# Benchtop three-axis glue dispenser

**Who needs it and why**
- Small assembly shops lay glue beads by hand, and the beads vary with the operator.
- They need a bench machine that moves a glue syringe over the work on three motorised axes and repeats a taught path.

**What it must do**
- Reach 300 × 300 mm, with 100 mm of height.
- Move at 500 mm/s across the work and 300 mm/s vertically.
- Carry 10 kg of work and fixture, and a tool of up to 5 kg at the head.
- Repeat a position within ±0.1 mm.
- Leave no drips between beads of thin glue.
- Let the operator change a syringe without tools.
- Take power off the motors within 1 s of pressing the stop button.
- Run eight hours a day indoors.

**What it must fit**
- Syringes: 55 ml, 25 mm barrel, Luer lock.
- Fixtures: M4 screws on a 37.5 × 40 mm grid, five by four.
- Teaching pendant: DE-9 socket at the front.
- Shop air: 6 bar, 6 mm tube.
- Mains: 230 V through an IEC C14 inlet, 350 W at most.

**Size and service**
- At most 700 mm wide, 650 mm deep (without the mains plug) and 700 mm high.
- At most 45 kg, for two people to lift.
- Electrics can be reached with the machine standing on its bench.

**Business**
- 400 machines a year.
- Factory cost: €1,500 at most.
- The maker is a small metalworking machine builder. Special tooling must pay back within 800 machines.
- Its deburring drum takes pieces up to 300 mm long, and it has no machine for larger sheets.

---

**1. Load cases**

I plan for 3 m/s² and 10 N of friction on each axis. Estimated moving masses are 1.2 kg for the table, 3.5 kg for the head and 1.2 kg for its vertical slide.

- Y, table with 10 kg: 11.2 × 3 + 10 = 44 N.
- X, head and slide with a 5 kg tool: 9.7 × 3 + 10 = 39 N.
- Z, slide with the tool: 6.2 × (9.81 + 3) + 10 = 89 N.

**2. The table moves and the gantry stands still**

A moving gantry would leave the work at rest. It would have to shift the loaded head of 9.7 kg plus a beam of about 3.5 kg, so over 13 kg before its columns, and it needs guiding on both sides. The loaded table is 11.2 kg on one rail. So the table takes Y, and a fixed gantry carries X and Z.

The X drive takes about 450 mm from its belt tightener to its motor, so the columns stand 470 mm apart. The Z housing passes in front of the beam, and its fixed lower end stays 120 mm above the table, so 100 mm work passes under it.

**3. Belts, not screws**

A ball screw of 5 mm lead would turn at 6,000 rpm for 500 mm/s, too fast for a low-cost stepper. A 20-tooth pulley on a 3 mm pitch belt moves 60 mm a turn and needs 500 rpm. With the cost limit, that settles on belts and open-loop steppers instead of screws and servos.

The pitch radius is 9.55 mm. I count on half the holding torque at speed.

| Axis | Force | Torque needed | Motor holds | Counted on | Margin |
|---|---|---|---|---|---|
| X | 39 N | 0.37 N m | 1.2 N m | 0.6 N m | 1.6 |
| Y | 44 N | 0.42 N m | 1.9 N m | 0.95 N m | 2.3 |
| Z | 83 N with spring | 0.79 N m | 1.9 N m | 0.95 N m | 1.2 |

A belt does not hold Z when power goes. A 2 N m brake on its motor holds 2 / 0.00955 = 209 N against 61 N of weight. A tension spring lifts the slide with 6 to 19 N.

**4. One belt stage, used three times**

Each axis has a 15 mm miniature rail with two ball blocks, a 15 mm wide belt, and the same pulley, idler, fork and jack block. Sharing them serves the cost limit. X and Y belts are set to 45 N a strand. On Z the tool's weight already loads the motor shaft, so that belt is set to 25 N. Each motor is sunk into its bed, which brings the belt's middle to 15 mm from its face.

The X guide has the hardest load. The tool gives 49 N × 138 mm = 6.8 N m, and the head's own weight and lifting at 3 m/s² add about 5 N m. Across a 15 mm rail, 12 N m is some 800 N, shared by two blocks of 4.61 kN.

Rubber buffers meet milled stops 2 mm past each travel. Slotted optical switches home the axes.

**5. An extruded frame**

Welded steel would need large faces milled after welding. Aluminium extrusions arrive straight and need milling mainly where rails, motors and joints sit. Eight dies at an assumed €2,000 each cost €20 a machine over 800 machines, which the saved milling has to earn back. One die serves both side frames, one both columns, and one both the X carriage and the Z slider.

The columns are 35 × 115 mm and the beam is 100 mm high and 115 mm deep. The beam has an open channel in front for the drive, and a closed chamber behind for motor and cables. Dowels square the joints, so assembly needs no measuring jig.

**6. Table and fixtures**

The grid spans 150 × 120 mm. With 15 mm round it, the table is 180 × 150 mm and 10 mm thick. It is smaller than the field, which keeps the moving mass down; larger work overhangs or sits on a fixture plate.

**7. Syringe and air**

The Luer collar centres in a 60° cone. Higher up, a thumb screw presses the barrel into a V in a ring. The air cap turns off by a quarter turn, so no step needs a tool. Slots shift the holder by 6 mm either way for needle length.

Timed air pushes the glue. A metering pump would add a drive and wetted parts to clean. A small vacuum ejector on the valve's exhaust draws the glue back between beads, and a front knob sets it. A tee feeds the ejector at line pressure, whatever the regulator is set to.

**8. Electrics, cables and service**

A 24 V, 350 W supply, three drivers and the controller stand on the bottom panel. They are reached through four windows in the deck, under two lids. Four M3 screws free the lids, which slide out to the rear.

The X motor's cable climbs the right column. Z cables and the air tube reach the head through a drag chain of 45 mm radius, because loose loops would rub during a full shift.

**Making**

- *Extruded 6063-T6, sawn and milled:* side frames, columns, beam, Y bed, Y cover, Z body, saddle, X carriage, Z slider. Each starts as one section along its length. The X cover is sawn flat bar.
- *Milled 6061-T6:* table, tool plate, Z caps, forks, jack blocks, toothed jaws, stops and syringe holder. The deck is laser-cut, then milled on its locating edges. Back jaws are sawn flat bar.
- *Laser-cut, folded where needed:* DC01 steel, powder coated, for front shell, panels and air box; 5052 for deck lids, hood, Z cover, column caps, hatch and end plates; 304 for the switch flags. Small pieces are tumbled. Larger ones get a milled 0.25 mm chamfer where hands touch them. Deck, lids, Z cover and beam are all over the drum's 300 mm, and left as cut their edges would scratch whoever services the machine. So the deck's four windows have the chamfer above and below, the lids on their front and long sides, the Z cover on its long sides, and the beam's motor window on the outside. Inside, that window also cuts into a bolt boss, so its edge there is broken all round with a hand tool.
- *Welded:* cheeks and lugs into the front shell, before coating.
- *Made to order:* balance spring and controller board.
- *Bought:* guides, motors, pulleys, idlers, belts, drivers, supply, fan, switches, chain, air parts, syringe parts and fasteners.

**Assembly**

1. Join deck and side frames; dowel on the Y bed; add its rail, motor, carriage with spliced belt, cover and table.
2. Fit the wired bottom panel, feet, front shell and rear panel.
3. Bolt on the left column, the beam with its finished drive, then the right column, laying cables before the ends are capped.
4. Fit the X cover and Z body; build the Z drive; add spring, caps, cover, hood, chain and tool plate.
5. Mount the air box and its parts.
6. Join the plugs through the deck and slide in the lids.
7. Fit holder and syringe, then home the axes.

**Check against the brief**

- Reach: met, 300 × 300 × 104 mm.
- Speeds and payloads: to be tested; the margins are in the table. Z is the thinnest.
- Repeatability: to be tested. At 32 microsteps one step is 60 / 6,400 = 0.0094 mm. A 5 kg tool shifts the tip by an estimated 0.15 mm, which is steady and is taught out.
- Drips: to be tested with thin glue.
- Syringe change without tools: met.
- Stop: to be tested. Valve and brake drop at once; X and Y ramp down in 0.5 / 3 = 0.17 s; motor power goes after 0.25 to 0.7 s.
- Eight-hour duty: to be tested.
- Syringe, fixture grid, pendant, air and mains interfaces: met, with a 26.5 mm ring and a Luer seat for the 25 mm barrel, five by four M4 threads on 37.5 × 40 mm, a DE-9 socket in front, a 6 mm air union for 10 bar and a C14 inlet.
- Power: met; at most 6.6 A × 24 V = 158 W is drawn from the 350 W supply. The mains draw stays under 350 W at any efficiency over 158 / 350 = 45%, and such supplies reach over 80%.
- Size: met, 618 × 577 × 618 mm.
- Mass: met on an estimate of 35 kg; to be weighed.
- Service on the bench: met for supply, drivers and controller, if about 520 mm is free behind the machine for the lids to slide out. Missed for the terminal strip: it lies under the closed middle of the deck, where no screwdriver gets at its screws from above, so it must move under a window.
- Volume: 400 a year suits sawn extrusions and folded sheet, with no moulds.
- Tooling payback: not costed; €20 a machine is an assumption.
- Cost: not costed. Belts, steppers, shared dies and the common belt stage serve it.

Besides the terminal strip, two weak spots remain. Without encoders, lost steps go unseen until the next homing. On Z that can drop a 5 kg tool on a hand, so its motor needs an encoder, from which the controller closes the brake when the slide lags; cost and room under the hood have to be worked out, and the fall that is left before the brake grips has to be measured. If the mains fails, a 5 kg tool may sink about 2 mm while the brake closes. That can push a needle into a finger, so loss of mains must drop the brake while the supply's capacitors still hold the motor; their holding time has to be measured.

The model below doesn't show these yet, and all three hold up its release:

- Z encoder
- brake signal at mains loss
- terminal strip under a window

design.py (build123d, millimetres) builds the pieces and their assembly, and ends with product, the parts list, where each made piece names the folder of its shop programs. Its other words: bodies: what moves as one, the first standing still; joins: how the copies of a body hold; joints: a tree, each at 0 in the pose drawn; loops: pins that close a linkage; couples: gears, screws, belts and cables; springs: their two ends; cables: drawn only; order: each copy with the way it comes from, and how far; show: about six seconds of the product at work; carries: the load of its use; yearly: how many are made in a year; spec: the ratings, loads, sizes and flows of such a product; drives: what moves each axis; tools: tool points with their payload. Part 1 of 5:

FILE: design.py
"""Benchtop three-axis glue dispenser, 300 x 300 x 100 mm: a table on Y, and a syringe on X and Z."""

import functools
import math
from dataclasses import dataclass

from build123d import *


# Fasteners
CLEAR = {3: 3.4, 4: 4.5, 5: 5.5, 6: 6.6, 8: 9}  # ISO 273 clearance holes
COUNTERBORE = {3: 6, 4: 8, 5: 9.5, 6: 11}
CAP_HEAD = {3: (5.5, 2.5), 4: (7, 3), 5: (8.5, 4), 6: (10, 5)}  # ISO 4762: head, key
BUTTON_HEAD = {3: (5.7, 1.65, 2), 4: (7.6, 2.2, 2.5)}  # ISO 7380: head, height, key
SUNK_HEAD = {3: (6.72, 2)}  # ISO 10642: head, key
SCREW_STANDARD = {"Cap": "ISO4762", "Button": "ISO7380", "Hex": "ISO4017", "Countersunk": "ISO10642"}
WASHER, SPRING_WASHER = (9, 4.3, 0.8), (7.6, 4.1, 0.9)  # M4, ISO 7089 and DIN 127: outside, bore, thickness
NUT = {3: (5.5, 2.4), 4: (7, 3.2)}  # ISO 4032: flats, height
FIT, LEAD_IN = 0.02, 0.3  # press seats are reamed that much under, slip seats over; chamfer at their mouths
DOWEL, DOWEL_L = 5, 12  # they square deck, Y bed and beam
CLINCH_HOLE = 4.2  # for M3 clinch nuts and standoffs
STUD_D, STUD_L = 4, 12  # pressed-in earth studs
SHEET, BEND_R = 1.5, 1.5  # all folded covers
RELIEF = 4.5  # corner relief of folded boxes
SEAM = 0.4  # between flanges that meet
EDGE_BREAK = 0.25  # on cut edges that a hand meets

# Base; y = 0 is the top edge of the sloping panel
BASE_W = 470
BASE_TOP = 140
FRAME_Y, FRAME_L, FRAME_W = 10, 510, 29
FOOT_H, BOTTOM_T, DECK_T = 20, 2, 10
DECK_Z = BASE_TOP - 3.5  # under the lids
FLOOR_Z = FOOT_H + BOTTOM_T
REAR_Y = FRAME_Y + FRAME_L
DECK_W = BASE_W - 2 * FRAME_W
FRAME_GROOVE = (10, 20, 1.5)  # from and to, inside the outer face; depth
FRAME_WALL, FRAME_FOOT, LEDGE_W, LEDGE_T = 10, 8, 12, 6
LEDGE_X, LEDGE_Z = (DECK_W - LEDGE_W) / 2, DECK_Z - DECK_T - LEDGE_T
SERVICE_X, SERVICE_YS, SERVICE_R = (68, 192), ((58, 258), (300, 432)), 8  # the deck's four windows over the electrics
DECK_RIB_Y = (SERVICE_YS[0][1] + SERVICE_YS[1][0]) / 2
DECK_SCREW_Y, DECK_DOWEL_Y, DECK_SLOT = (35, DECK_RIB_Y, 450, 500), 475, 7
DECK_SCREW_Z = DECK_Z - DECK_T / 2
DECK_LID_X, DECK_LID_FRONT, DECK_LID_LOW = (56, 209), 5, 110  # the lids slide in from the rear
DECK_LID_SLOT, DECK_LID_PLAY, DECK_LID_HOLES, DECK_LID_SCREW_Z = 1.8, 0.5, 100, 118
BOTTOM_SCREW_IN, BOTTOM_SCREW_Y = 19.5, (25, 185, 345, 505)
FOOT_Y = (60, 470)
NOSE_Y, NOSE_TOP, NOSE_LOW = -50, 97, 76
APRON_Y, APRON_TOP = -35, 63
SHELL_LINE = [(FRAME_Y, BASE_TOP), (0, BASE_TOP), (NOSE_Y, NOSE_TOP), (NOSE_Y, NOSE_LOW), (APRON_Y, APRON_TOP), (APRON_Y, FOOT_H), (FRAME_Y, FOOT_H)]
KEY_X, KEY_PITCH = 20, 51  # home, purge, stop, start
KEY_XS = [KEY_X + k * KEY_PITCH for k in (0, 1, 3)]
STOP_X = KEY_X + 2 * KEY_PITCH
PENDANT_X, ROCKER_X, APRON_ROW = -153, 131, 44
LUG_T, LUG_END, LUG_Z = 4, 40, (32, 118)
LUG_HOLE, LUG_PLAY = 5, 0.2  # the frames' holes and the gap to them take the welded lugs' scatter
LUG_SCREWS = [(28, 50), (28, 105)]
REAR_FRAME_Z, REAR_DECK_X = (40, 112), 50  # rear panel's screws
FAN_X, INLET_X, IO_X, REAR_ROW = -110, 140, -175, 76
VENT_W, VENT_L, VENT_PITCH, VENT_COUNT, VENT_Y = 4, 40, 9, 30, 38
REAR_EARTHS, SHELL_EARTH, TAG_T = [(90, REAR_ROW), (55, REAR_ROW)], (170, -12), 0.8  # earth studs
DSUB_SCREWS, DSUB_CUT = 25, (18.5, 11)  # DE-9, IEC 60807-3

# Gantry
COLUMN_W, COLUMN_D, COLUMN_Y, COLUMN_TOP = 35, 115, 385, 505.5
COLUMN_LINES = (30, 85)  # grooves behind the front face; a rib stands behind each
COLUMN_WALL, COLUMN_RIB, COLUMN_BOSS, CAP_T = 5, 3, 8, SHEET
COLUMN_LIP_R = 0.4  # on the lips of the grooves
COLUMN_BOLT_Y, COLUMN_BOLT_Z = (401, 484), (45, 110)
COLUMN_DOWEL, COLUMN_DOWEL_L = 5, 14
DUCT_D, DUCT_Y, DUCT_Z = 24, COLUMN_Y + COLUMN_D / 2, 78  # cable way from base to column
FRAME_DUCT_D = 30  # clears the lip of the column's grommet
UPPER_DUCT = (450, 426)  # cable way from column to beam
BEAM_H, BEAM_Z = 100, 454
BEAM_TOP = BEAM_Z + BEAM_H / 2
COVER_W, COVER_T = 80, 3
X_COVER_L, X_COVER_SCREW_X, COVER_SCREW_U = 522, 256, 16

# The belt stage common to all axes. s runs along it, u across it, and w rises from the rail's seat.
FLOOR_W = -2  # floor beside the rail's pad
RAIL_U, BELT_U = -22, 15
RAIL_W, RAIL_H, RAIL_PITCH, RAIL_SINK = 15, 10, 40, 4.5  # miniature rail 15
PAD_U, SHOULDER_H = (-33, -13), 2
BLOCK_L, BLOCK_STEEL, BLOCK_W, BLOCK_LOW, BLOCK_TOP = 42, 26.7, 32, 4, 16
BLOCK_HOLES, BLOCK_PITCH = (20, 25), 48
CARRIAGE_L, SLIDER_EARS = 90, (-97, 33)
BUFFER_D, BUFFER_H, BUFFER_PLATE, BUFFER_STUD, OVERRUN = 10, 10, 1, 10, 2  # a buffer touches that far past the travel
END_STOP_L, END_STOP_W, END_STOP_H, END_STOP_SEAT, END_STOP_PLAY = 14, 12, 27, 22, 0.6
BELT_PITCH, BELT_W, BELT_MID, PULLEY_TEETH = 3, 15, 8, 20  # HTD 3M
BELT_BACK, BELT_LAND, TOOTH_IN, TOOTH_R, GROOVE_R = 0.8, 0.4, 0.65, 0.9, 1  # from the pitch line
PITCH_R = PULLEY_TEETH * BELT_PITCH / math.tau
DEGREES_PER_MM = 360 / (PULLEY_TEETH * BELT_PITCH)
PULLEY_FACE, FLANGE_D, FLANGE_T = 16.4, 23, 1.3
PULLEY_HALF = PULLEY_FACE / 2 + FLANGE_T
MOTOR_S, MOTOR_HOLES, MOTOR_PILOT, MOTOR_FLANGE = 56.4, 47.14, 38.1, 5  # NEMA 23
MOTOR_SHORT, MOTOR_LONG, BRAKE_D, BRAKE_L = 56, 76, 56, 38
MOTOR_PLUG, MOTOR_PLUG_IN = 10, 7  # height of the socket with its plug, and its place before the rear face
MOTOR_FACE, MOTOR_POCKET, MOTOR_POCKET_R = -7, 59, 8.5  # each motor is sunk into its bed, so that the shaft runs through the pulley's teeth
SHAFT_D, SHAFT_L, SHAFT_FLAT, SHAFT_FLAT_L = 8, 21, 3.5, 18
PILOT_BORE = MOTOR_PILOT + 0.1
IDLER_BORE, IDLER_HUB_D, IDLER_HUB_L = 5, 7, 20
IDLER_PIN_D, IDLER_PIN_L, PIN_HEAD_D, PIN_HEAD_T = IDLER_BORE - FIT / 2, 26, 7, 1  # g6, a slip fit in bearings and fork
FORK_W, FORK_LOW, FORK_TOP, FORK_GAP, FORK_R, FORK_MOUTH = 22, -5, 22, IDLER_HUB_L + 0.2, 3.5, 1
FORK_NOSE, FORK_THROAT, FORK_BACK, FORK_TAIL, TAIL_TOP = 6, -14, -17.5, -31, 9.5
LOCK_S, LOCK_U, TAKE_UP = -24, 4.5, 4
POCKET_S, POCKET_W, POCKET_R = (-35, 11), FORK_W + 0.2, 2.5  # guides the fork
JACK_S, JACK_U, JACK_W, JACK_T, JACK_H, JACK_HOLES = -38.5, -5.5, 4, 8, 14, 14
JAW_L, JAW_T, JAW_LOW, JAW_PITCH = 36, 12, BELT_MID - BELT_W / 2, 12  # belt clamp
BACK_JAW_T, JAW_BITE = 3, 0.1  # two set screws in the carriage's rib push the back jaw that far into the belt's back
RIB_U, RIB_LOW = (-5, 1), 3
CLAMP_PITCH, CLAMP_W, CLAMP_SCREW_L, CLAMP_DIMPLE = JAW_L / 2, 6.5, 8, 1  # one screw on each end of the belt
BACK_JAW_U = BELT_U - PITCH_R - BELT_BACK + JAW_BITE - BACK_JAW_T / 2
TOOTH_JAW_U = BELT_U - PITCH_R + BELT_LAND + JAW_T / 2
FLAG_T, FLAG_H, FLAG_L, FLAG_FOOT, FLAG_HOLES = 1, 6, 27, 23, (7, 19)
SWITCH_AHEAD, SWITCH_TAB, SWITCH_HOLES, SWITCH_FOOT = 25, 8, 7, 3.5  # slotted optical switch
SWITCH_PLUG, LEAD_HOLE = (4.5, 8, 8), 10  # the plug under the switch, and the hole that such a plug passes

# Channel and carriage of X and Z
CHANNEL_U, LIP_W = 46, 34  # inner face and front edge of the walls
BRIDGE_LOW, BRIDGE_TOP = 24, 30  # the carriage passes over the pulleys
NECK_U, EAR_U, EAR_LOW, EAR_TOP, EAR_SCREW_U = (41.4, 44.8), 55, 35.5, 47, 49
BRIDGE_SEAT = 26.6  # under the heads of its screws
BEAM_WEB, BEAM_WALL, BEAM_REAR = 12, 5, 4
BEAM_BACK, BEAM_WEB_BACK = LIP_W - COLUMN_D, FLOOR_W - BEAM_WEB
BEAM_BOLT_U, BEAM_BOLT_W, BEAM_BOSS, BEAM_DOWEL_U = 43, (-8, -69), 6, 33
WINDOW_S = (-85, MOTOR_POCKET / 2)  # for the X motor and the fingers at its plug
HATCH_L, HATCH_W, HATCH_HOLES, HATCH_VENTS = 140, 66, (126, 36), 10
HEAD_X = -129
Z_W, Z_ENDS, Z_CAP_T = 98, (-124, 170), 8
Z_WEB, Z_MOUNT_U, Z_CAP_SCREW_U = 8, 38, 28
Z_BACK = FLOOR_W - Z_WEB
Z_DOWEL, Z_DOWEL_L, Z_DOWEL_U = 6, 14, 26
Z_COVER_LOW, Z_COVER_LIP = 42.5, 10.5  # the tool plate passes over the heads of the lower screws
TOOL_W, TOOL_H, TOOL_T, TOOL_TOP, TOOL_R, TOOL_PITCH = 113, 210, 8, 526, 4, 37
POST_U, POST_S, POST_ON_SLIDER, POST_D, POST_L, POST_GROOVE = 38, 160, -38, 6, 16, 13
SPRING_D, SPRING_WIRE, SPRING_COILS, SPRING_FREE = 10, 1, 115, 132
SPRING_TENSION = 4  # N, wound into its closed coils
HOOD_LOW = 529
HOOD_D, HOOD_LAP, HOOD_SCREW_W, HOOD_SCREW_Z, HOOD_TUBE = 122, 10.5, -4.5, (559, 593), (453, 600)

# Y housing and table
Y_W, Y_ENDS, Y_PLATE_W, Y_PLATE_T = 120, (-262, 240), 124, 3
Y_LOW, Y_TOP = -8.5, 25
Y_WALL, Y_WALL_TOP, Y_BOSS_U, Y_BOSS_W, Y_BOSS = 3, 8, 45, 3, 8
Y_BED_SCREW_S, Y_BED_SCREW_U = (-180, -60, 60, 165), 37
Y_DOWEL_S, Y_DOWEL_U = (-200, 150), 32
Y_DOWEL_FLOAT = 2  # lengthwise room of the rear dowel in the bed's slot
Y_COVER_T, Y_BEAD, Y_BEAD_LOW = 2, 9, 16
Y_COVER_SCREW = (Y_W / 2 - Y_BEAD / 2, 20)
SADDLE_TOP, SADDLE_SEAT, SADDLE_DROP, SADDLE_ARM, SADDLE_EAR = 22, 18.6, (40, 49), (9, 15), (61, 72)
SADDLE_PADS = [(u - width / 2 - 0.5, u + width / 2 + 0.5) for u, width in ((RAIL_U, BLOCK_W), (TOOTH_JAW_U, JAW_T))]
SCALLOP_D, SCALLOP_IN = 20, 4  # in the saddle's ends, to clear the pulleys when a buffer is squeezed
TABLE_W, TABLE_L, TABLE_T, TABLE_LOW, TABLE_R = 150, 180, 10, 28, 4
TABLE_GRID, TABLE_SCREWS, TABLE_M6 = (37.5, 40, 5, 4), (60, 133), (126, 58)
DECK_EARTHS = [(x, DECK_RIB_Y) for x in (40, -125, 125)]

# Drag chain
LINK_PITCH, LINK_H, BEND_LINKS = 20, 18, 7
LINK_W, LINK_WALL, LINK_PIN, LINK_PLAY, LINK_BAR = 38, 2, 5, 0.2, 8
CHAIN_Y, CHAIN_START, LYING_LINKS, UPPER_LINKS = 450, -140, 10, 8
END_LINK_L, END_HOLE, END_HOLE_Y = 30, 22, 8
CHAIN_SLOT = (-191, 40, 28, 5.5)  # middle, length, width and corners of the cables' way out of the beam
CHAIN_LANES = {-10: 6, -3: 3, 3: 4, 10: 4}  # place and diameter of motor cable, switch lead, air tube and brake lead
GRIP_L, GRIP_AT, SLIT = 6, 15, 0.3  # grips and grommets are slit, to go over leads that have their plugs
LINK_TURN = 180 / BEND_LINKS
LINK_TURNS = [0] + [LINK_TURN] * BEND_LINKS + [0] * (UPPER_LINKS - 1)
CHAIN_TOP = BEAM_TOP + LINK_H + LINK_PITCH / math.tan(math.radians(LINK_TURN / 2))
HOOD_TOP = CHAIN_TOP + SHEET

# Syringe and holder; heights are above the barrel's shoulder
SHOULDER_Z, NEEDLE_DROP = 315, 30
NEEDLE_BORE = 0.84  # 18 gauge
BARREL_D, BARREL_L = 25, 170
BARREL_BORE, BARREL_FLANGE = 22.5, (44, 27, 3)  # 55 ml
LUER_D, LUER_L, LUER_THREAD = 10, 9, 7.8  # Luer lock, ISO 80369-7
ADAPTER_W, ADAPTER_H, ADAPTER_HOOK, NIPPLE_TOP = 51, 11, 8, 26
HOLDER_W, HOLDER_TAPER = 36, 24
HOLDER_T, HOLDER_REACH, HOLDER_SCREW_Z = 10, 16, (15, 50)
HOLDER_SLIDE, HOLDER_SUNK = 12, 5  # its slots set the needle's height
RING_W, RING_LOW, RING_H = 34, 65, 12
SEAT_W, SEAT_LOW, SEAT_H, SEAT_BEVEL = 22, -11, 9, 4
SEAT_BORE, SEAT_CONE = 8.5, 60  # the rim of the Luer collar centres in the cone
SEAT_MOUTH = LUER_D + 2 * (SEAT_LOW + SEAT_H + LUER_L) * math.tan(math.radians(SEAT_CONE / 2))
RING_BORE, RING_SHIFT, VEE_R, RING_MOUTH = 26.5, 0.5, 6, 0.8  # takes barrels up to 26; a V faces the thumb screw
THUMB_SQUEEZE = 0.5  # the thumb screw's head stops on the ring after that, at about 25 N on the barrel
THUMB_L = (RING_W - BARREL_D) / 2 + THUMB_SQUEEZE
RING_HOLES, SEAT_HOLES = 27, 14

# Air box
AIR_W, AIR_H, AIR_LOW = 78, 205, 300
AIR_D, LID_FLANGE, LID_SCREW_IN, LID_SCREW_Y = COLUMN_D, 20, 12, (25, 90)
AIR_RIGHT = -BASE_W / 2 - COLUMN_W
AIR_X = AIR_RIGHT - AIR_W / 2
AIR_SCREW_Z = (318, 470)
GAUGE_Z, GAUGE_BEZEL, GAUGE_DIAL, GAUGE_RISE = 454, 49, 37, 6
SUCK_Z, SUCK_KNOB, SUCK_NUT = 403, 12, 17
REGULATOR_Z, REGULATOR_NUT, REGULATOR_KNOB, REGULATOR_RISE = 351, 40, 28, 35
GAUGE_CASE, REGULATOR_BUSH, BUSH_D = 42, 33, 12  # panel threads
VALVE_Z, VALVE_HOLES, VENTURI_Z, VENTURI_HOLES = 380, 15, 478, 24
AIR_INLET_AT, VALVE_SOCKET_AT, VALVE_LEAD_Z = (-298, 478), (-316, 415), 256
VALVE_PLUG_L, UNION_HALF = 28, 16
UNION_STOP = 2  # the tubes end that far from the union's middle
TUBE_IN = {4: 13, 6: 15}  # how deep a tube goes into its push-in fitting
REGULATOR_DEEP, REGULATOR_PORT = 46, (28, 33)  # behind the panel; its side ports beside the axis and behind the panel
TEE_L, TEE_BRANCH, ELBOW_RISE = 26, 7, 20
PORT_THREAD, PORT_THREAD_L = (9.7, 0.907), 6  # G 1/8: diameter and pitch
SUCK_PORT, SUCK_DEEP = 14, 26
VALVE_SUPPLY, VALVE_OUTLET, VALVE_EXHAUST = 38, (20, 16), 10  # its ports, before the rear wall
GROMMET_HOLE, GROMMET_LIP = 8, 1.5

# Electrics on the bottom panel
SUPPLY_AT, STRIP_AT, BOARD_AT = (135, 330), (-25, 282), (-130, 158)  # board and drivers lie under the left windows
BOTTOM_EARTHS = [(100, y) for y in (75, 100, 125, 150)]  # under the right front window
CLIP_D, CLIP_W, CLIP_T, CLIP_SCREW, CLIP_YS = 5, 10, 1.2, 10.5, (110, 240, 400)  # carry the mains leads inside the right frame
DRIVER_XS, DRIVER_Y = (-90, -130, -170), 366  # for X, Y and Z
DRIVER_L, DRIVER_W, DRIVER_H, DRIVER_HOLES, DRIVER_FOOT = 118, 34, 75.5, 112, 3
STRIP_L, STRIP_W, STRIP_H, STRIP_HOLES, STRIP_PITCH = 68, 30, 16, 60, 12
BOARD_L, BOARD_W, BOARD_T, BOARD_HOLES, STANDOFF_L = 190, 100, 1.6, (90, 90, 3, 2), 10
SOCKET_PITCH, SOCKET_H, POWER_PITCH, POWER_H = 2.5, 10, 5.08, 22  # JST XH and plug-in terminals
SOCKETS = {  # poles and place on the board
    "X step": (4, 14, 44), "Y step": (4, 31, 44), "Z step": (4, 48, 44), "pendant": (4, -75, -44), "I/O": (4, -76, 44), "stop": (4, 42, -44),
    "X home": (3, -61, 44), "Z home": (3, -48, 44), "Y home": (3, -58, -44),
    "valve": (2, -35, 44), "brake": (2, -24, 44), "fan": (2, 55, -44),
    "home": (2, -36, -44), "purge": (2, -24, -44), "start": (2, -12, -44),
}
POWER_SOCKETS = {"supply": (87, -30), "drives": (87, 30)}

# Push buttons
PUSH_HOLE = 19.2  # hole in the panel
PUSH_BARREL = 19  # barrel thread, major diameter
PUSH_HEAD = 22  # head diameter
PUSH_HEAD_H = 2  # head height
PUSH_BUTTON = 14.5  # button diameter
PUSH_RAISE = 0.3  # how far the button stands above the head
PUSH_TRAVEL = 2.5  # button travel
PUSH_THREAD_L = 16  # threaded length behind the panel's front
PUSH_DEPTH = 30  # depth behind the panel's front, without the tabs
PUSH_TABS = [[-4.75, 0], [0, 0], [4.75, 0]]  # tabs' places, x and y
PUSH_TAB_L = 7  # tab length
PUSH_NUT = 22  # nut across flats
PUSH_PANEL = 2  # panel thickness for which the nut is drawn
PUSH_RING = []  # diameter of the light ring, on lit sizes

# Stop button
STOP_HOLE = 16.2  # panel hole
STOP_D = 16  # threaded body in the hole
STOP_COLLAR = 20  # collar diameter
STOP_COLLAR_H = 5  # collar height
STOP_HEAD = 30  # mushroom head diameter
STOP_HEAD_H = 14  # head height
STOP_RISE = 27  # head's top above the panel, without a key
STOP_TRAVEL = 4  # travel to the latch
STOP_KEY_D = 0  # lock barrel in the head, 0 for twist release
STOP_PANEL = 2  # panel thickness that it is drawn for
STOP_MAX_PANEL = 3.5  # thickest panel
STOP_NUT = 20  # fixing ring diameter
STOP_NUT_H = 4  # fixing ring height
STOP_DEEP = 28  # depth behind the panel's front, without solder tabs
STOP_BLOCK_W = 8.8  # width of one contact block
STOP_BLOCK_L = 17.8  # length of the contact blocks
STOP_BLOCKS = 2  # contact blocks side by side
STOP_SCREW = 0  # head of a terminal screw, turned from behind (0: solder tabs)
STOP_TERM_W = 2.8  # solder tab's width (0: screw terminals)
STOP_TERM_T = 0.5  # solder tab's thickness
STOP_TERM_L = 6  # solder tab's length

# Mains rocker
ROCKER_L = 32  # rim length, in front of the panel
ROCKER_W = 25  # rim width
ROCKER_RIM = 2.2  # rim thickness
ROCKER_CUT_L = 30.2  # cut-out length
ROCKER_CUT_W = 22.2  # cut-out width
ROCKER_PANEL_MIN = 0.8  # thinnest panel
ROCKER_PANEL_MAX = 3  # thickest panel
ROCKER_DEPTH = 17  # body depth behind the panel's front, without the tabs
ROCKER_TILT = 8  # tilt of the rocker to either side
ROCKER_TAB_W = 6.3  # width of the push-on tabs
ROCKER_TAB_L = 9  # length of the tabs
ROCKER_TABS = [[0, -5.5], [0, 5.5], [10, -5.5], [10, 5.5]]  # tabs' places, x and y

# Mains inlet
INLET_W = 50  # overall width
INLET_H = 36  # overall height
INLET_CORE = 31  # width of the flange without its screw lugs
INLET_T = 3  # flange thickness
INLET_CUT_W = 27.5  # cut-out width
INLET_CUT_H = 32  # cut-out height
INLET_CUT_R = 2  # largest corner radius of the cut-out
INLET_SCREWS = [-20, 20]  # screws from the middle, along x
INLET_SCREW = 3.4  # screw hole, countersunk for M3
INLET_INLET_Y = 5  # middle of the inlet above the middle of the cut-out
INLET_FUSE_Y = [-10.2]  # middle of the fuse drawer; none without a fuse
INLET_BEHIND = 24  # depth of the body behind the panel's outside
INLET_TAB = 6.3  # tab width, 0.8 thick
INLET_TAB_L = 8  # tab length

# Fan
FAN_S = 60  # side of the square frame
FAN_T = 25  # depth of the frame
FAN_P = 50  # pitch of the four screw holes
FAN_HOLE = 4.3  # screw hole
FAN_FL = 4  # thickness of each of the two flanges
FAN_BORE = 57  # air duct's inner diameter
FAN_HUB = 31  # rotor hub's diameter
FAN_BLADES = 7  # blades
FAN_ARMS = 3  # struts that hold the motor
FAN_ARM = 3  # depth of the struts
FAN_WIRE = 1.2  # lead's outer diameter

# Power supply
SUPPLY_L = 215  # length
SUPPLY_W = 115  # width
SUPPLY_H = 30  # height
SUPPLY_HOLES = [[-75.0, -25.0], [-75.0, 25.0], [75.0, -25.0], [75.0, 25.0]]  # threaded holes in the base, x and y
SUPPLY_THREAD = 4  # their thread
SUPPLY_SCREW_IN = 4  # how deep a screw may enter the base
SUPPLY_ENDS = 9  # screw terminals
SUPPLY_PITCH = 9.5  # terminals, centre to centre
SUPPLY_STEP = 17  # length of the terminals' end
SUPPLY_VENTS = [14, 12]  # ventilation holes along and across
SUPPLY_VENT_X = 26.5  # middle of the ventilation holes
SUPPLY_FAN = [60]  # fan diameter; none if it cools by itself

# Rubber feet
RUBBER_D = 30  # diameter at the product
RUBBER_D2 = 25.2  # diameter at the floor
RUBBER_H = 20  # height of the foot, without the stud
RUBBER_STUD = 8  # stud thread: M
RUBBER_L = 20  # stud length
RUBBER_PLATE = 2  # plate thickness


@dataclass(frozen=True)
class Stage:
    """One belt axis. Its frame has x along the rail, from the rail's middle toward the motor, and z out of the seat."""

    name: str
    frame: Plane
    at: float  # where the carriage stands
    travel: float
    rail: float
    idler: float
    motor: float
    home: int  # the end that has the switch
    seat: float  # w under the heads of the carriage's screws
    buffer: tuple = (-39.5, 20)  # u and w of the buffers on the carriage's ends
    clamp: float = 0  # the belt clamp's place on the carriage, in whole teeth

    def place(self, s, u=0, w=0, turn=0):
        return self.frame.location * Location((s, u, w), (0, 0, turn))

    def point(self, s, u, w):
        return self.frame.from_local_coords((s, u, w))

    def way(self, s, u, w):
        return self.point(s, u, w) - self.frame.origin

    @property
    def phase(self):
        """How far the belt's first tooth lies past the idler."""
        return (self.at - self.idler + BELT_PITCH / 2) % BELT_PITCH

    @property
    def switch(self):
        return self.home * (self.travel / 2 + CARRIAGE_L / 2 + SWITCH_AHEAD)

    def wheel(self, s, w=BELT_MID):
        return self.place(s, BELT_U, w, self.phase * DEGREES_PER_MM - 90)

    def rail_holes(self):
        return grid(RAIL_PITCH, 0, round(self.rail / RAIL_PITCH), 1, (0, RAIL_U))

    def buffers(self):
        return [((side * CARRIAGE_L / 2, *self.buffer), Vector(side, 0, 0)) for side in SIDES]

    def end_stops(self):
        return grid(self.travel + CARRIAGE_L + 2 * (BUFFER_H + OVERRUN) + END_STOP_L, 0, 2, 1, (0, self.buffer[0]))

    def lead_hole(self):
        return [(self.switch, RAIL_U)]

    def switch_holes(self):
        return grid(0, SWITCH_HOLES, 1, 2, (self.switch + self.home * SWITCH_TAB, RAIL_U))

    def motor_holes(self):
        return grid(MOTOR_HOLES, MOTOR_HOLES, at=(self.motor, BELT_U))

    def jack_holes(self):
        return grid(0, JACK_HOLES, 1, 2, (self.idler + JACK_S, BELT_U + JACK_U))

    def jaw_holes(self):
        return grid(JAW_PITCH, 0, 3, 1, (self.clamp, TOOTH_JAW_U))

    def clamp_screws(self):
        return [s for s, _ in grid(CLAMP_PITCH, 0, 2, 1, (self.clamp, 0))]

    def lock_hole(self):
        return [(self.idler + LOCK_S, BELT_U + LOCK_U)]


X_STAGE = Stage("X", Plane((0, COLUMN_Y + LIP_W, BEAM_Z), (1, 0, 0), (0, -1, 0)), at=HEAD_X, travel=300, rail=400,
                idler=-187.5, motor=187.5, home=-1, seat=BRIDGE_SEAT)
Y_STAGE = Stage("Y", Plane((0, 275, DECK_Z - Y_LOW), (0, 1, 0), (0, 0, 1)), at=-78, travel=300, rail=400,
                idler=-213, motor=213, home=-1, seat=SADDLE_SEAT, buffer=(-44, 15.5))
Z_BACK_Y = COLUMN_Y + LIP_W - EAR_TOP
Z_STAGE = Stage("Z", Plane((HEAD_X, Z_BACK_Y + Z_BACK, 438), (0, 0, 1), (0, -1, 0)), at=50, travel=104, rail=200,
                idler=-73, motor=125, home=1, seat=BRIDGE_SEAT, clamp=6 * BELT_PITCH)
STAGES = (X_STAGE, Y_STAGE, Z_STAGE)
TOOL_Y = Z_STAGE.frame.origin.Y - EAR_TOP - TOOL_T
SLIDER_Z = Z_STAGE.frame.origin.Z + Z_STAGE.at
NEEDLE_Y = TOOL_Y - HOLDER_T - HOLDER_REACH
Z_WEB_MID = FLOOR_W - Z_WEB / 2
HATCH_AT = (X_STAGE.motor + sum(WINDOW_S) / 2, BELT_U)
SLOPE = Plane((0, NOSE_Y / 2, (BASE_TOP + NOSE_TOP) / 2), (1, 0, 0), (0, NOSE_TOP - BASE_TOP, -NOSE_Y))

UP, DOWN, LEFT, RIGHT, FRONT, BACK = (0, 0, 1), (0, 0, -1), (-1, 0, 0), (1, 0, 0), (0, -1, 0), (0, 1, 0)
SIDES = (-1, 1)
STANDING = (Align.CENTER, Align.CENTER, Align.MIN)


# ---------------------------------------------------------------- features

def grid(dx, dy, nx=2, ny=2, at=(0, 0)):
    """A centred rectangular pattern."""
    return [(at[0] + (i - (nx - 1) / 2) * dx, at[1] + (j - (ny - 1) / 2) * dy) for i in range(nx) for j in range(ny)]


def level(spots, z):
    return [(x, y, z) for x, y in spots]


def both_sides(half):
    """A symmetric outline from its right half."""
    return half + [(-u, w) for u, w in reversed(half)]


def facing(point, way):
    return Plane(point, z_dir=way).location


def block(xs, ys, zs, mode=Mode.ADD):
    with Locations((sum(xs) / 2, sum(ys) / 2, sum(zs) / 2)):
        Box(abs(xs[1] - xs[0]), abs(ys[1] - ys[0]), abs(zs[1] - zs[0]), mode=mode)


def patch(xs, ys, mode=Mode.ADD):
    with Locations((sum(xs) / 2, sum(ys) / 2)):
        Rectangle(abs(xs[1] - xs[0]), abs(ys[1] - ys[0]), mode=mode)


def bosses(points, way, d, length, mode=Mode.ADD):
    with Locations(*[facing(p, way) for p in points]):
        Cylinder(d / 2, length, align=STANDING, mode=mode)


def holes(points, way, d, depth):
    bosses(points, way, d, depth, Mode.SUBTRACT)


def counterbores(points, way, size, depth, sunk):
    with Locations(*[facing(p, -Vector(way)) for p in points]):
        CounterBoreHole(CLEAR[size] / 2, COUNTERBORE[size] / 2, sunk, depth)


def seats(points, way, d, depth):
    """Holes that fit, with a lead-in chamfer."""
    with Locations(*[facing(p, -Vector(way)) for p in points]):
        CounterSinkHole(d / 2, d / 2 + LEAD_IN, depth, 90)


def broken_ends(xs, z, width):
    """Breaks the straight edges in which a face at that z ends."""
    with BuildSketch(Plane.XZ) as cuts:
        with Locations(*[(x, z) for x in xs]):
            RegularPolygon(EDGE_BREAK, 4)
    extrude(cuts.sketch, width / 2, both=True, mode=Mode.SUBTRACT)


def push_in(point, way, length, tube):
    """A push-in fitting for a tube of that diameter."""
    bosses([point], way, tube + 5, length)
    holes([Vector(point) + Vector(way) * length], -Vector(way), tube, TUBE_IN[tube])


def outline(plane, points):
    with BuildSketch(plane) as face:
        with BuildLine():
            Polyline(*points, close=True)
        make_face()
    return face.sketch


def rounded(plane, at, length, width, radius):
    with BuildSketch(plane) as face:
        with Locations(at):
            RectangleRounded(length, width, radius)
    return face.sketch


def hexagon(z, flats):
    with BuildSketch(Plane.XY.offset(z)) as face:
        RegularPolygon(flats / 2, 6, major_radius=False)
    return face.sketch


def beside(line, gap):
    """The line's parallel, that far to its left."""
    points = [Vector(*p) for p in line]
    normals = [Vector(a.Y - b.Y, b.X - a.X).normalized() for a, b in zip(points, points[1:])]
    pairs = zip(normals[:1] + normals, normals + normals[-1:])
    return [tuple(p + (m + n) * (gap / (1 + m.dot(n))))[:2] for p, (m, n) in zip(points, pairs)]


def bend_radii(line, t, r):
    """The radius at each corner of a sheet that lies to the left of the line: on the line, and on the other face."""
    other = beside(line, t)
    for k in range(1, len(line) - 1):
        a, b, c = (Vector(*p) for p in line[k - 1:k + 2])
        left = (b - a).cross(c - b).Z > 0
        yield (line[k], r + t * left), (other[k], r + t * (not left))


def folded(plane, line, t=SHEET, r=BEND_R):
    """The section of a bent sheet that lies to the left of the line."""
    with BuildSketch(plane) as section:
        with BuildLine():
            Polyline(*line, *reversed(beside(line, t)), close=True)
        make_face()
        for pair in bend_radii(line, t, r):
            for corner, radius in pair:
                fillet(section.vertices().sort_by_distance((*corner, 0))[0], radius)
    return section.sketch


BLOCK_SCREWS = [p for s in SIDES for p in grid(*BLOCK_HOLES, at=(s * BLOCK_PITCH / 2, RAIL_U))]
SCALLOPS = grid(CARRIAGE_L + SCALLOP_D - 2 * SCALLOP_IN, 0, 2, 1, (0, BELT_U))
COLUMN_BOLTS = [(y, z) for y in COLUMN_BOLT_Y for z in COLUMN_BOLT_Z]
BEAM_BOLTS = [(s * BEAM_BOLT_U, w) for s in SIDES for w in BEAM_BOLT_W]
BEAM_DOWELS = [(s * BEAM_DOWEL_U, BEAM_BOLT_W[0]) for s in SIDES]
AIR_SCREWS = [(y, z) for y in COLUMN_BOLT_Y for z in AIR_SCREW_Z]
Y_BED_SCREWS = [(s, side * Y_BED_SCREW_U) for s in Y_BED_SCREW_S for side in SIDES]
Y_DOWELS = [(s, Y_DOWEL_U) for s in Y_DOWEL_S]
TOOL_SCREWS = grid(TOOL_PITCH, 2 * EAR_SCREW_U, 4, 2, (sum(SLIDER_EARS) / 2, 0))
Z_MOUNT_S = BEAM_Z - Z_STAGE.frame.origin.Z
Z_MOUNTS = grid(2 * EAR_SCREW_U, 2 * Z_MOUNT_U, at=(Z_MOUNT_S, 0))
Z_DOWELS = [(Z_MOUNT_S + s * EAR_SCREW_U, Z_DOWEL_U) for s in SIDES]
BOTTOM_SCREWS = [(s * (BASE_W / 2 - BOTTOM_SCREW_IN), y) for s in SIDES for y in BOTTOM_SCREW_Y]
FEET = [(s * (BASE_W / 2 - BOTTOM_SCREW_IN), y) for s in SIDES for y in FOOT_Y]
CLIP_SCREWS = [(LEDGE_X, y) for y in CLIP_YS]
REAR_SCREWS = [(s * (BASE_W - FRAME_WALL) / 2, z) for s in SIDES for z in REAR_FRAME_Z] + [(s * REAR_DECK_X, DECK_SCREW_Z) for s in SIDES]
FAN_SCREWS = grid(FAN_P, FAN_P, at=(FAN_X, REAR_ROW))
DECK_LID_SCREWS = [p for s in SIDES for p in grid(DECK_LID_HOLES, 0, 2, 1, (s * sum(DECK_LID_X) / 2, DECK_LID_SCREW_Z))]
INLET_NUTS = [(INLET_X + x, REAR_ROW) for x in INLET_SCREWS]
SUPPLY_SCREWS = [(SUPPLY_AT[0] + y, SUPPLY_AT[1] - x) for x, y in SUPPLY_HOLES]
PANEL_NUTS = [p for x in DRIVER_XS for p in grid(0, DRIVER_HOLES, 1, 2, (x, DRIVER_Y))] + grid(STRIP_HOLES, 0, 2, 1, STRIP_AT)
STANDOFFS = [(BOARD_AT[0] - y, BOARD_AT[1] + x) for x, y in grid(*BOARD_HOLES)]
LID_SCREWS = [(AIR_RIGHT - AIR_W + LID_SCREW_IN, COLUMN_Y + y) for y in LID_SCREW_Y]
CHAIN_END = CHAIN_START + (LYING_LINKS + 1 - UPPER_LINKS) * LINK_PITCH
FIXED_END_SCREWS = grid(0, 2 * END_HOLE_Y, 1, 2, (CHAIN_START - END_HOLE, CHAIN_Y))
MOVING_END_SCREWS = grid(0, 2 * END_HOLE_Y, 1, 2, (CHAIN_END - END_HOLE, CHAIN_Y))


def end_stop_foot(stage):
    return FORK_LOW if stage is Y_STAGE else FLOOR_W


def flag_screws(stage):
    return [(stage.home * CARRIAGE_L / 2, RAIL_U + u, BLOCK_TOP + FLAG_H / 2) for u in FLAG_HOLES]


# ---------------------------------------------------------------- base

def side_frame_section():
    near, far, deep = FRAME_GROOVE
    ledge, lip, slot = DECK_Z - DECK_T, DECK_Z + DECK_LID_SLOT, DECK_LID_X[1] + DECK_LID_PLAY - BASE_W / 2
    with BuildSketch(Plane.XZ.offset(-FRAME_Y)) as section:
        Polygon((0, FLOOR_Z), (0, BASE_TOP), (-near, BASE_TOP), (-near, BASE_TOP - deep), (-far, BASE_TOP - deep), (-far, BASE_TOP),
                (-FRAME_W, BASE_TOP), (-FRAME_W, ledge), (-FRAME_W - LEDGE_W, ledge), (-FRAME_W - LEDGE_W, LEDGE_Z), (-FRAME_WALL, LEDGE_Z),
                (-FRAME_WALL, FLOOR_Z + FRAME_FOOT), (-FRAME_W, FLOOR_Z + FRAME_FOOT), (-FRAME_W, FLOOR_Z), align=None)
        patch((-FRAME_W, slot), (DECK_Z, lip), Mode.SUBTRACT)  # for a lid's edge
        fillet(section.vertices().sort_by_distance((0, BASE_TOP, 0))[0], 1)
    return section.sketch


def make_right_frame(ledge_threads=(DECK_RIB_Y, *CLIP_YS)):
    """Extruded side of the base; its outer face is x = 0."""
    with BuildPart() as frame:
        extrude(side_frame_section(), FRAME_L, dir=BACK)
        counterbores([(0, y, DECK_SCREW_Z) for y in DECK_SCREW_Y], LEFT, 4, FRAME_W, 4.5)
        counterbores([(0, y, z) for y, z in LUG_SCREWS], LEFT, 4, FRAME_WALL, 4.5)
        holes([(0, y, z) for y, z in LUG_SCREWS], LEFT, LUG_HOLE, FRAME_WALL)
        holes([(0, y, z) for y, z in COLUMN_BOLTS], LEFT, 6, FRAME_WALL)
        seats([(0, y, DUCT_Z) for y in COLUMN_BOLT_Y], LEFT, COLUMN_DOWEL - FIT, FRAME_WALL)
        holes([(0, DUCT_Y, DUCT_Z)], LEFT, FRAME_DUCT_D, FRAME_WALL)
        holes([(LEDGE_X - BASE_W / 2, y, LEDGE_Z) for y in ledge_threads], UP, 4, LEDGE_T)
        seats([(LEDGE_X - BASE_W / 2, DECK_DOWEL_Y, DECK_Z - DECK_T)], DOWN, DOWEL - FIT, LEDGE_T)
        holes([(-BOTTOM_SCREW_IN, y, FLOOR_Z) for y in BOTTOM_SCREW_Y], UP, 4, FRAME_FOOT)
        holes([(-BOTTOM_SCREW_IN, y, FLOOR_Z) for y in FOOT_Y], UP, 8, FRAME_FOOT)
        holes([(-FRAME_WALL / 2, REAR_Y, z) for z in REAR_FRAME_Z], FRONT, 4, 12)
    return frame.part


def make_left_frame():
    with BuildPart() as frame:
        add(make_right_frame([DECK_RIB_Y]))
        mirror(about=Plane.YZ, mode=Mode.REPLACE)
    return frame.part


def under_bed(spots):
    return [(-u, Y_STAGE.frame.origin.Y + s, 0) for s, u in spots]


def deck_outline(stock=0):
    """With the service windows, the Y motor's notch and that much stock on the edges that square the frames."""
    (x, y, _), = under_bed([(Y_STAGE.motor, BELT_U)])
    with BuildSketch() as blank:
        patch((-DECK_W / 2 - stock, DECK_W / 2 + stock), (FRAME_Y, REAR_Y))
        for front, rear in SERVICE_YS:
            with Locations(*grid(sum(SERVICE_X), 0, 2, 1, (0, (front + rear) / 2))):
                RectangleRounded(SERVICE_X[1] - SERVICE_X[0], rear - front, SERVICE_R, mode=Mode.SUBTRACT)
        with Locations((x, y + MOTOR_POCKET / 2)):
            RectangleRounded(MOTOR_POCKET, 2 * MOTOR_POCKET, MOTOR_POCKET_R, mode=Mode.SUBTRACT)
    return blank.sketch


def make_deck():
    """Plate between the frames, under the lids, with its top on z = 0. A slot in each edge takes a frame's dowel"""
    with BuildPart() as deck:
        extrude(deck_outline(), -DECK_T)
        low, *_, top = deck.faces().sort_by(Axis.Z)
        chamfer(low.inner_wires().edges() + top.inner_wires().edges(), EDGE_BREAK)  # hands reach through the windows
        with BuildSketch():
            with Locations(*grid(DECK_W, 0, 2, 1, (0, DECK_DOWEL_Y))):
                SlotCenterToCenter(2 * DECK_SLOT, DOWEL + FIT)
        extrude(amount=-DECK_T, mode=Mode.SUBTRACT)
        seats(under_bed(Y_DOWELS), DOWN, DOWEL - FIT, DOWEL_L / 2 + 1)
        holes(under_bed(Y_STAGE.end_stops()), DOWN, 5, DECK_T)
        holes(under_bed(Y_BED_SCREWS + Y_STAGE.lock_hole()) + level(DECK_EARTHS, 0), DOWN, 4, DECK_T)
        holes(under_bed(Y_STAGE.lead_hole()), DOWN, LEAD_HOLE, DECK_T)
        for side in SIDES:
            holes([(side * DECK_W / 2, y, -DECK_T / 2) for y in DECK_SCREW_Y], (-side, 0, 0), 4, 14)
        holes([(side * REAR_DECK_X, REAR_Y, -DECK_T / 2) for side in SIDES], FRONT, 4, 12)
    return deck.part


def make_deck_lid():
    """Top sheet beside the Y housing. With its two rear screws out it slides back, and the electrics lie open; the screws' bare seats earth it."""
    top, rear = DECK_Z + SHEET, REAR_Y + 2 * SHEET
    with BuildPart() as lid:
        extrude(folded(Plane.YZ, [(rear, DECK_LID_LOW), (rear, top), (DECK_LID_FRONT, top)]), (DECK_LID_X[1] - DECK_LID_X[0]) / 2, both=True)
        flange = lid.faces().sort_by(Axis.Z)[0].edges().sort_by(Axis.Y)[-1]
        front = lid.edges().filter_by(Axis.X).group_by(Axis.Y)[0]
        sides = lid.edges().filter_by(Axis.Y).group_by(Axis.Y)[0]  # these run on down the flange
        chamfer([flange, *front, *sides], EDGE_BREAK)
        holes([(side * DECK_LID_HOLES / 2, rear, DECK_LID_SCREW_Z) for side in SIDES], FRONT, CLEAR[3], SHEET)
    return lid.part


def dsub_cutout(plane):
    extrude(rounded(plane, (0, 0), *DSUB_CUT, 2), -SHEET, mode=Mode.SUBTRACT)
    holes([plane.from_local_coords((s * DSUB_SCREWS / 2, 0)) for s in SIDES], -plane.z_dir, CLEAR[3], SHEET)


def make_front_shell():
    """Sloping control panel, nose and apron, folded from one sheet."""
    apron = Plane.XZ.offset(-APRON_Y)
    with BuildPart() as shell:
        extrude(folded(Plane.YZ, SHELL_LINE), BASE_W / 2, both=True)
        rims = shell.edges().filter_by(Axis.X).group_by(Axis.Y)[-1].sort_by(Axis.Z)
        seams = shell.faces().sort_by(Axis.Y)[0].edges().filter_by(Axis.Z)  # these run on round both ends, and are ground with the cheeks' welds
        chamfer([rims[0], rims[-1], *seams], EDGE_BREAK)
        holes([SLOPE.from_local_coords((x, 0)) for x in KEY_XS], -SLOPE.z_dir, PUSH_HOLE, SHEET)
        holes([SLOPE.from_local_coords((STOP_X, 0))], -SLOPE.z_dir, STOP_HOLE, SHEET)
        holes([(*SHELL_EARTH, FOOT_H)], UP, STUD_D, SHEET)
        with BuildSketch(apron):
            with Locations((ROCKER_X, APRON_ROW)):
                Rectangle(ROCKER_CUT_L, ROCKER_CUT_W)
        extrude(amount=-SHEET, mode=Mode.SUBTRACT)
        dsub_cutout(apron.shift_origin((PENDANT_X, APRON_Y, APRON_ROW)))
    return shell.part


def shell_inside():
    with BuildSketch(Plane.YZ) as face:
        Polygon(*beside(SHELL_LINE, SHEET), align=None)
        for _, (corner, radius) in bend_radii(SHELL_LINE, SHEET, BEND_R):
            fillet(face.vertices().sort_by_distance((*corner, 0))[0], radius)
    return face.sketch


def make_shell_cheek():
    """Closes an end of the front shell; welded in and ground flush."""
    with BuildPart() as cheek:
        extrude(shell_inside(), SHEET / 2, both=True)
    return cheek.part


def make_shell_lug():
    """Gusset in the front shell, whose tongue is screwed to a side frame"""
    with BuildPart() as lug:
        extrude(shell_inside(), LUG_T / 2, both=True)
        block((-LUG_T, LUG_T), (NOSE_Y, FRAME_Y), LUG_Z, Mode.INTERSECT)
        block((-LUG_T / 2, LUG_T / 2), (FRAME_Y, LUG_END), LUG_Z)
        fillet(lug.edges().filter_by(Axis.X).group_by(Axis.Y)[-1], 4)
        holes([(LUG_T / 2, y, z) for y, z in LUG_SCREWS], LEFT, 4, LUG_T)
    return lug.part


def bottom_vents():
    with BuildSketch() as vents:
        with Locations(*grid(VENT_PITCH, 0, VENT_COUNT, 1, (0, VENT_Y))):
            SlotOverall(VENT_L, VENT_W, rotation=90)
    return vents.sketch


def make_bottom_panel():
    """Carries the electrics, and lets the cooling air in"""
    with BuildPart() as panel:
        with BuildSketch() as blank:
            patch((-BASE_W / 2, BASE_W / 2), (FRAME_Y + SEAM, REAR_Y - SEAM))
            fillet(blank.vertices(), 2)
        extrude(amount=BOTTOM_T)
        extrude(bottom_vents(), BOTTOM_T, mode=Mode.SUBTRACT)
        chamfer(panel.faces().sort_by(Axis.Z)[0].edges(), EDGE_BREAK)
        holes(level(BOTTOM_SCREWS + SUPPLY_SCREWS, 0), UP, CLEAR[4], BOTTOM_T)
        holes(level(BOTTOM_EARTHS, 0), UP, STUD_D, BOTTOM_T)
        holes(level(FEET, 0), UP, CLEAR[8], BOTTOM_T)
        holes(level(PANEL_NUTS + STANDOFFS, 0), UP, CLINCH_HOLE, BOTTOM_T)
    return panel.part


def fan_grille():
    with BuildSketch(Plane.XZ) as grille:
        for x, _ in grid(VENT_W + 2, 0, 9, 1):
            with Locations((FAN_X + x, REAR_ROW)):
                SlotOverall(round(math.sqrt(FAN_BORE ** 2 - 4 * x * x)), VENT_W, rotation=90)
    return grille.sketch


def make_rear_panel():
    """With fan grille, mains inlet and I/O socket"""
    with BuildPart() as panel:
        with BuildSketch(Plane.XZ) as blank:
            patch((-BASE_W / 2, BASE_W / 2), (FOOT_H, BASE_TOP))
            for side in SIDES:  # the lids pass over it
                patch((side * (DECK_LID_X[0] - DECK_LID_PLAY), side * (DECK_LID_X[1] + DECK_LID_PLAY)), (DECK_Z - BEND_R, BASE_TOP), Mode.SUBTRACT)
            fillet(blank.vertices(), 1.5)
        extrude(amount=-SHEET)
        chamfer(panel.edges().filter_by(Plane.XZ), EDGE_BREAK)
        extrude(fan_grille(), -SHEET, mode=Mode.SUBTRACT)
        chamfer(panel.faces().sort_by(Axis.Y)[-1].inner_wires().edges(), EDGE_BREAK)
        extrude(rounded(Plane.XZ, (INLET_X, REAR_ROW), INLET_CUT_W, INLET_CUT_H, 1), -SHEET, mode=Mode.SUBTRACT)  # IEC 60320 C14
        for spots, d in ((REAR_SCREWS + FAN_SCREWS, CLEAR[4]), (DECK_LID_SCREWS + INLET_NUTS, CLINCH_HOLE), (REAR_EARTHS, STUD_D)):
            holes([(x, 0, z) for x, z in spots], BACK, d, SHEET)
        dsub_cutout(Plane.XZ.shift_origin((IO_X, 0, REAR_ROW)))
    return panel.part


# ---------------------------------------------------------------- beds of the three stages

def rail_pad(stock):
    """The rail's seat and shoulder in an extruded section, with that much stock for milling."""
    patch(PAD_U, (FLOOR_W, stock))
    patch((PAD_U[0], RAIL_U - RAIL_W / 2 + stock), (FLOOR_W, SHOULDER_H))


def motor_pocket(stage, run_out=0):
    return rounded(Plane.XY.offset(MOTOR_FACE), (stage.motor + run_out / 2, BELT_U), MOTOR_POCKET + run_out, MOTOR_POCKET, MOTOR_POCKET_R)


def bed_features(stage, web, run_out=0):
    """What every bed has: the threads of rail, switch and jack block, the fork's pocket, the motor's seat and the plug's way"""
    holes(level(stage.rail_holes() + stage.switch_holes() + stage.jack_holes(), 0), DOWN, 3, web - FLOOR_W)
    pocket = rounded(Plane.XY.offset(FORK_LOW), (stage.idler + sum(POCKET_S) / 2, BELT_U), POCKET_S[1] - POCKET_S[0], POCKET_W, POCKET_R)
    extrude(pocket, FLOOR_W - FORK_LOW, mode=Mode.SUBTRACT)
    extrude(motor_pocket(stage, run_out), FLOOR_W - web - MOTOR_FACE, mode=Mode.SUBTRACT)
    seats([(stage.motor, BELT_U, MOTOR_FACE)], UP, PILOT_BORE, FLOOR_W - MOTOR_FACE)
    holes(level(stage.motor_holes(), FLOOR_W), DOWN, 4, web)
    holes(level(stage.lead_hole(), 0), DOWN, LEAD_HOLE, web - FLOOR_W)


def drive_threads(stage, web):
    """Tapped holes for the end stops and the fork's lock screw"""
    holes(level(stage.end_stops(), FLOOR_W), DOWN, 5, web)
    holes(level(stage.lock_hole(), FLOOR_W), DOWN, 4, web)

def y_bed_section(stock=0):
    with BuildSketch(Plane.YZ.offset(Y_ENDS[0])) as section:
        patch((-Y_W / 2, Y_W / 2), (Y_LOW, FLOOR_W))
        for side in SIDES:
            patch((side * Y_W / 2, side * (Y_W / 2 - Y_WALL)), (FLOOR_W, Y_WALL_TOP))
            patch((side * Y_BOSS_U - Y_BOSS / 2, side * Y_BOSS_U + Y_BOSS / 2), (FLOOR_W, Y_BOSS_W + Y_BOSS / 2))
            patch((side * Y_W / 2, side * (DECK_LID_X[0] - DECK_LID_PLAY)), (Y_LOW, Y_LOW + DECK_LID_SLOT), Mode.SUBTRACT)  # for a lid's edge
        rail_pad(stock)
    return section.sketch


def end_stop_pockets():
    """The Y stops are sunk into the bed, and screwed through it to the deck"""
    return [rounded(Plane.XY.offset(FORK_LOW), at, END_STOP_L + END_STOP_PLAY, END_STOP_W + END_STOP_PLAY, POCKET_R) for at in Y_STAGE.end_stops()]


def y_dowel_slot():
    """The front dowel places the bed; the rear one stands in this slot and only squares it"""
    with BuildSketch(Plane.XY.offset(Y_LOW)) as slot:
        with Locations(Y_DOWELS[1]):
            SlotCenterToCenter(Y_DOWEL_FLOAT, DOWEL + FIT)
    return slot.sketch


def make_y_bed():
    floor = FLOOR_W - Y_LOW
    with BuildPart() as bed:
        extrude(y_bed_section(), Y_ENDS[1] - Y_ENDS[0])
        bed_features(Y_STAGE, floor, run_out=MOTOR_POCKET_R)
        holes(level(Y_BED_SCREWS + Y_STAGE.lock_hole(), FLOOR_W), DOWN, CLEAR[4], floor)
        holes(level(Y_STAGE.end_stops(), FLOOR_W), DOWN, CLEAR[5], floor)
        front, rear = level(Y_DOWELS, Y_LOW)
        seats([front], UP, DOWEL + FIT, floor)
        extrude(y_dowel_slot(), floor, mode=Mode.SUBTRACT)
        chamfer(bed.faces().sort_by(Axis.Z)[0].inner_wires().sort_by_distance(rear)[0].edges(), LEAD_IN)
        for pocket in end_stop_pockets():
            extrude(pocket, Y_WALL_TOP - FORK_LOW, mode=Mode.SUBTRACT)
        for end, way in zip(Y_ENDS, (RIGHT, LEFT)):
            holes([(end, side * Y_BOSS_U, Y_BOSS_W) for side in SIDES], way, 4, 12)
    return bed.part


def y_cover_section():
    with BuildSketch(Plane.YZ.offset(Y_ENDS[0])) as section:
        patch((-Y_W / 2, Y_W / 2), (Y_BEAD_LOW, Y_TOP))
        fillet(section.vertices().group_by(Axis.Y)[-1], 2)
        patch((Y_BEAD - Y_W / 2, Y_W / 2 - Y_BEAD), (Y_BEAD_LOW, Y_TOP - Y_COVER_T), Mode.SUBTRACT)
    return section.sketch


def make_y_cover():
    with BuildPart() as cover:
        extrude(y_cover_section(), Y_ENDS[1] - Y_ENDS[0])
        for end, way in zip(Y_ENDS, (RIGHT, LEFT)):
            holes([(end, side * Y_COVER_SCREW[0], Y_COVER_SCREW[1]) for side in SIDES], way, 3, 10)
    return cover.part


def make_y_end_plate():
    with BuildPart() as plate:
        with BuildSketch(Plane.YZ) as blank:
            patch((-Y_PLATE_W / 2, Y_PLATE_W / 2), (Y_LOW + DECK_LID_SLOT + SEAM, Y_TOP))
            fillet(blank.vertices().group_by(Axis.Y)[-1], 3)
        extrude(amount=Y_PLATE_T)
        holes([(0, side * Y_BOSS_U, Y_BOSS_W) for side in SIDES], RIGHT, CLEAR[4], Y_PLATE_T)
        holes([(0, side * Y_COVER_SCREW[0], Y_COVER_SCREW[1]) for side in SIDES], RIGHT, CLEAR[3], Y_PLATE_T)
    return plate.part


def beam_section(stock=0):
    """An open channel for the drive in front, and a closed chamber for motor and cables behind."""
    inner = BEAM_H / 2 - BEAM_WALL
    with BuildSketch(Plane.YZ.offset(-BASE_W / 2)) as section:
        patch((-BEAM_H / 2, BEAM_H / 2), (BEAM_BACK, LIP_W))
        fillet(section.vertices(), 1)
        patch((-CHANNEL_U, CHANNEL_U), (FLOOR_W, LIP_W), Mode.SUBTRACT)
        patch((-inner, inner), (BEAM_BACK + BEAM_REAR, BEAM_WEB_BACK), Mode.SUBTRACT)
        for side in SIDES:
            patch((side * (BEAM_BOLT_U - BEAM_BOSS), side * inner), (BEAM_BACK + BEAM_REAR, BEAM_BOLT_W[1] + BEAM_BOSS))
        rail_pad(stock)
    return section.sketch


def make_beam():
    seat_y = X_STAGE.frame.origin.Y
    with BuildPart() as beam:
        extrude(beam_section(), BASE_W)
        broken_ends((-BASE_W / 2, BASE_W / 2), BEAM_BACK, BEAM_H)
        bed_features(X_STAGE, BEAM_WEB)
        drive_threads(X_STAGE, BEAM_WEB)
        window = rounded(Plane.XY.offset(BEAM_BACK), HATCH_AT, WINDOW_S[1] - WINDOW_S[0], MOTOR_POCKET, MOTOR_POCKET_R)
        extrude(window, BEAM_BOLT_W[1] + BEAM_BOSS - BEAM_BACK, mode=Mode.SUBTRACT)
        chamfer(beam.faces().sort_by(Axis.Z)[0].inner_wires().edges(), EDGE_BREAK)
        holes(level(grid(*HATCH_HOLES, at=HATCH_AT), BEAM_BACK), UP, 3, BEAM_REAR)
        slot = rounded(Plane.XZ.offset(-BEAM_H / 2), (CHAIN_SLOT[0], seat_y - CHAIN_Y), *CHAIN_SLOT[1:])
        extrude(slot, BEAM_WALL, mode=Mode.SUBTRACT)
        chamfer(beam.faces().sort_by(Axis.Y)[-1].inner_wires().edges(), EDGE_BREAK)
        holes([(x, BEAM_H / 2, seat_y - y) for x, y in FIXED_END_SCREWS], FRONT, 3, BEAM_WALL)
        for side in SIDES:
            holes([(side * BASE_W / 2, u, w) for u, w in BEAM_BOLTS], (-side, 0, 0), 6, 14)
            seats([(side * BASE_W / 2, u, w) for u, w in BEAM_DOWELS], (-side, 0, 0), DOWEL - FIT, DOWEL_L - COLUMN_WALL + 2)
    return beam.part


def make_beam_hatch():
    """Closes the X motor's window"""
    with BuildPart() as hatch:
        extrude(rounded(Plane.XY, (0, 0), HATCH_L, HATCH_W, 4), SHEET)
        holes(level(grid(*HATCH_HOLES), 0), UP, CLEAR[3], SHEET)
        with BuildSketch():
            with GridLocations(VENT_PITCH, 1, HATCH_VENTS, 1):
                SlotOverall(VENT_L, VENT_W, rotation=90)
        extrude(amount=SHEET, mode=Mode.SUBTRACT)
    return hatch.part


def make_x_cover():
    """A length of flat bar."""
    with BuildPart() as cover:
        Box(X_COVER_L, COVER_W, COVER_T, align=STANDING)
        chamfer(cover.faces().sort_by(Axis.Z)[-1].edges(), EDGE_BREAK)
        holes(level(grid(2 * X_COVER_SCREW_X, 2 * COVER_SCREW_U), 0), UP, CLEAR[3], COVER_T)
    return cover.part


def column_section():
    with BuildSketch(Plane.XY.offset(FLOOR_Z + CAP_T)) as section:
        patch((0, COLUMN_W), (0, COLUMN_D))
        fillet(section.vertices(), 1.5)
        patch((COLUMN_WALL, COLUMN_W - COLUMN_WALL), (COLUMN_WALL, COLUMN_D - COLUMN_WALL), Mode.SUBTRACT)
        with Locations(*[(COLUMN_W / 2, y) for y in COLUMN_LINES]):
            Rectangle(COLUMN_W, COLUMN_RIB)
            Circle(COLUMN_BOSS / 2)
        with Locations(*[(x, y) for x in (0, COLUMN_W) for y in COLUMN_LINES]):
            Rectangle(2, 2, mode=Mode.SUBTRACT)
        inner, *_, outer = section.vertices().filter_by_position(Axis.Y, COLUMN_WALL, COLUMN_D - COLUMN_WALL).group_by(Axis.X)
        fillet(inner + outer, COLUMN_LIP_R)
    return section.sketch


def make_right_column():
    """Hollow extrusion; x = 0 is its inner face and y = 0 its front. The bolts go in through the outer wall."""
    bolts = COLUMN_BOLTS + [tuple(X_STAGE.point(0, u, w))[1:] for u, w in BEAM_BOLTS]
    with BuildPart() as column:
        extrude(column_section(), COLUMN_TOP - FLOOR_Z - 2 * CAP_T)
        seats([(COLUMN_W, y - COLUMN_Y, z) for y, z in bolts], LEFT, COUNTERBORE[6], COLUMN_WALL)
        holes([(COLUMN_W, y - COLUMN_Y, z) for y, z in bolts], LEFT, CLEAR[6], COLUMN_W)
        seats([(0, y - COLUMN_Y, DUCT_Z) for y in COLUMN_BOLT_Y], RIGHT, COLUMN_DOWEL + FIT, COLUMN_WALL)
        seats([X_STAGE.point(0, u, w) - (0, COLUMN_Y, 0) for u, w in BEAM_DOWELS], RIGHT, DOWEL + FIT, COLUMN_WALL)
        holes([(0, y - COLUMN_Y, z) for y, z in ((DUCT_Y, DUCT_Z), UPPER_DUCT)], RIGHT, DUCT_D, COLUMN_WALL)
        holes([(COLUMN_W / 2, y, COLUMN_TOP - CAP_T) for y in COLUMN_LINES], DOWN, 3, 9)
        holes([(COLUMN_W / 2, y, FLOOR_Z + CAP_T) for y in COLUMN_LINES], UP, 3, 9)
        holes([(X_COVER_SCREW_X - BASE_W / 2, 0, BEAM_Z + s * COVER_SCREW_U) for s in SIDES], BACK, 3, COLUMN_WALL)
    return column.part
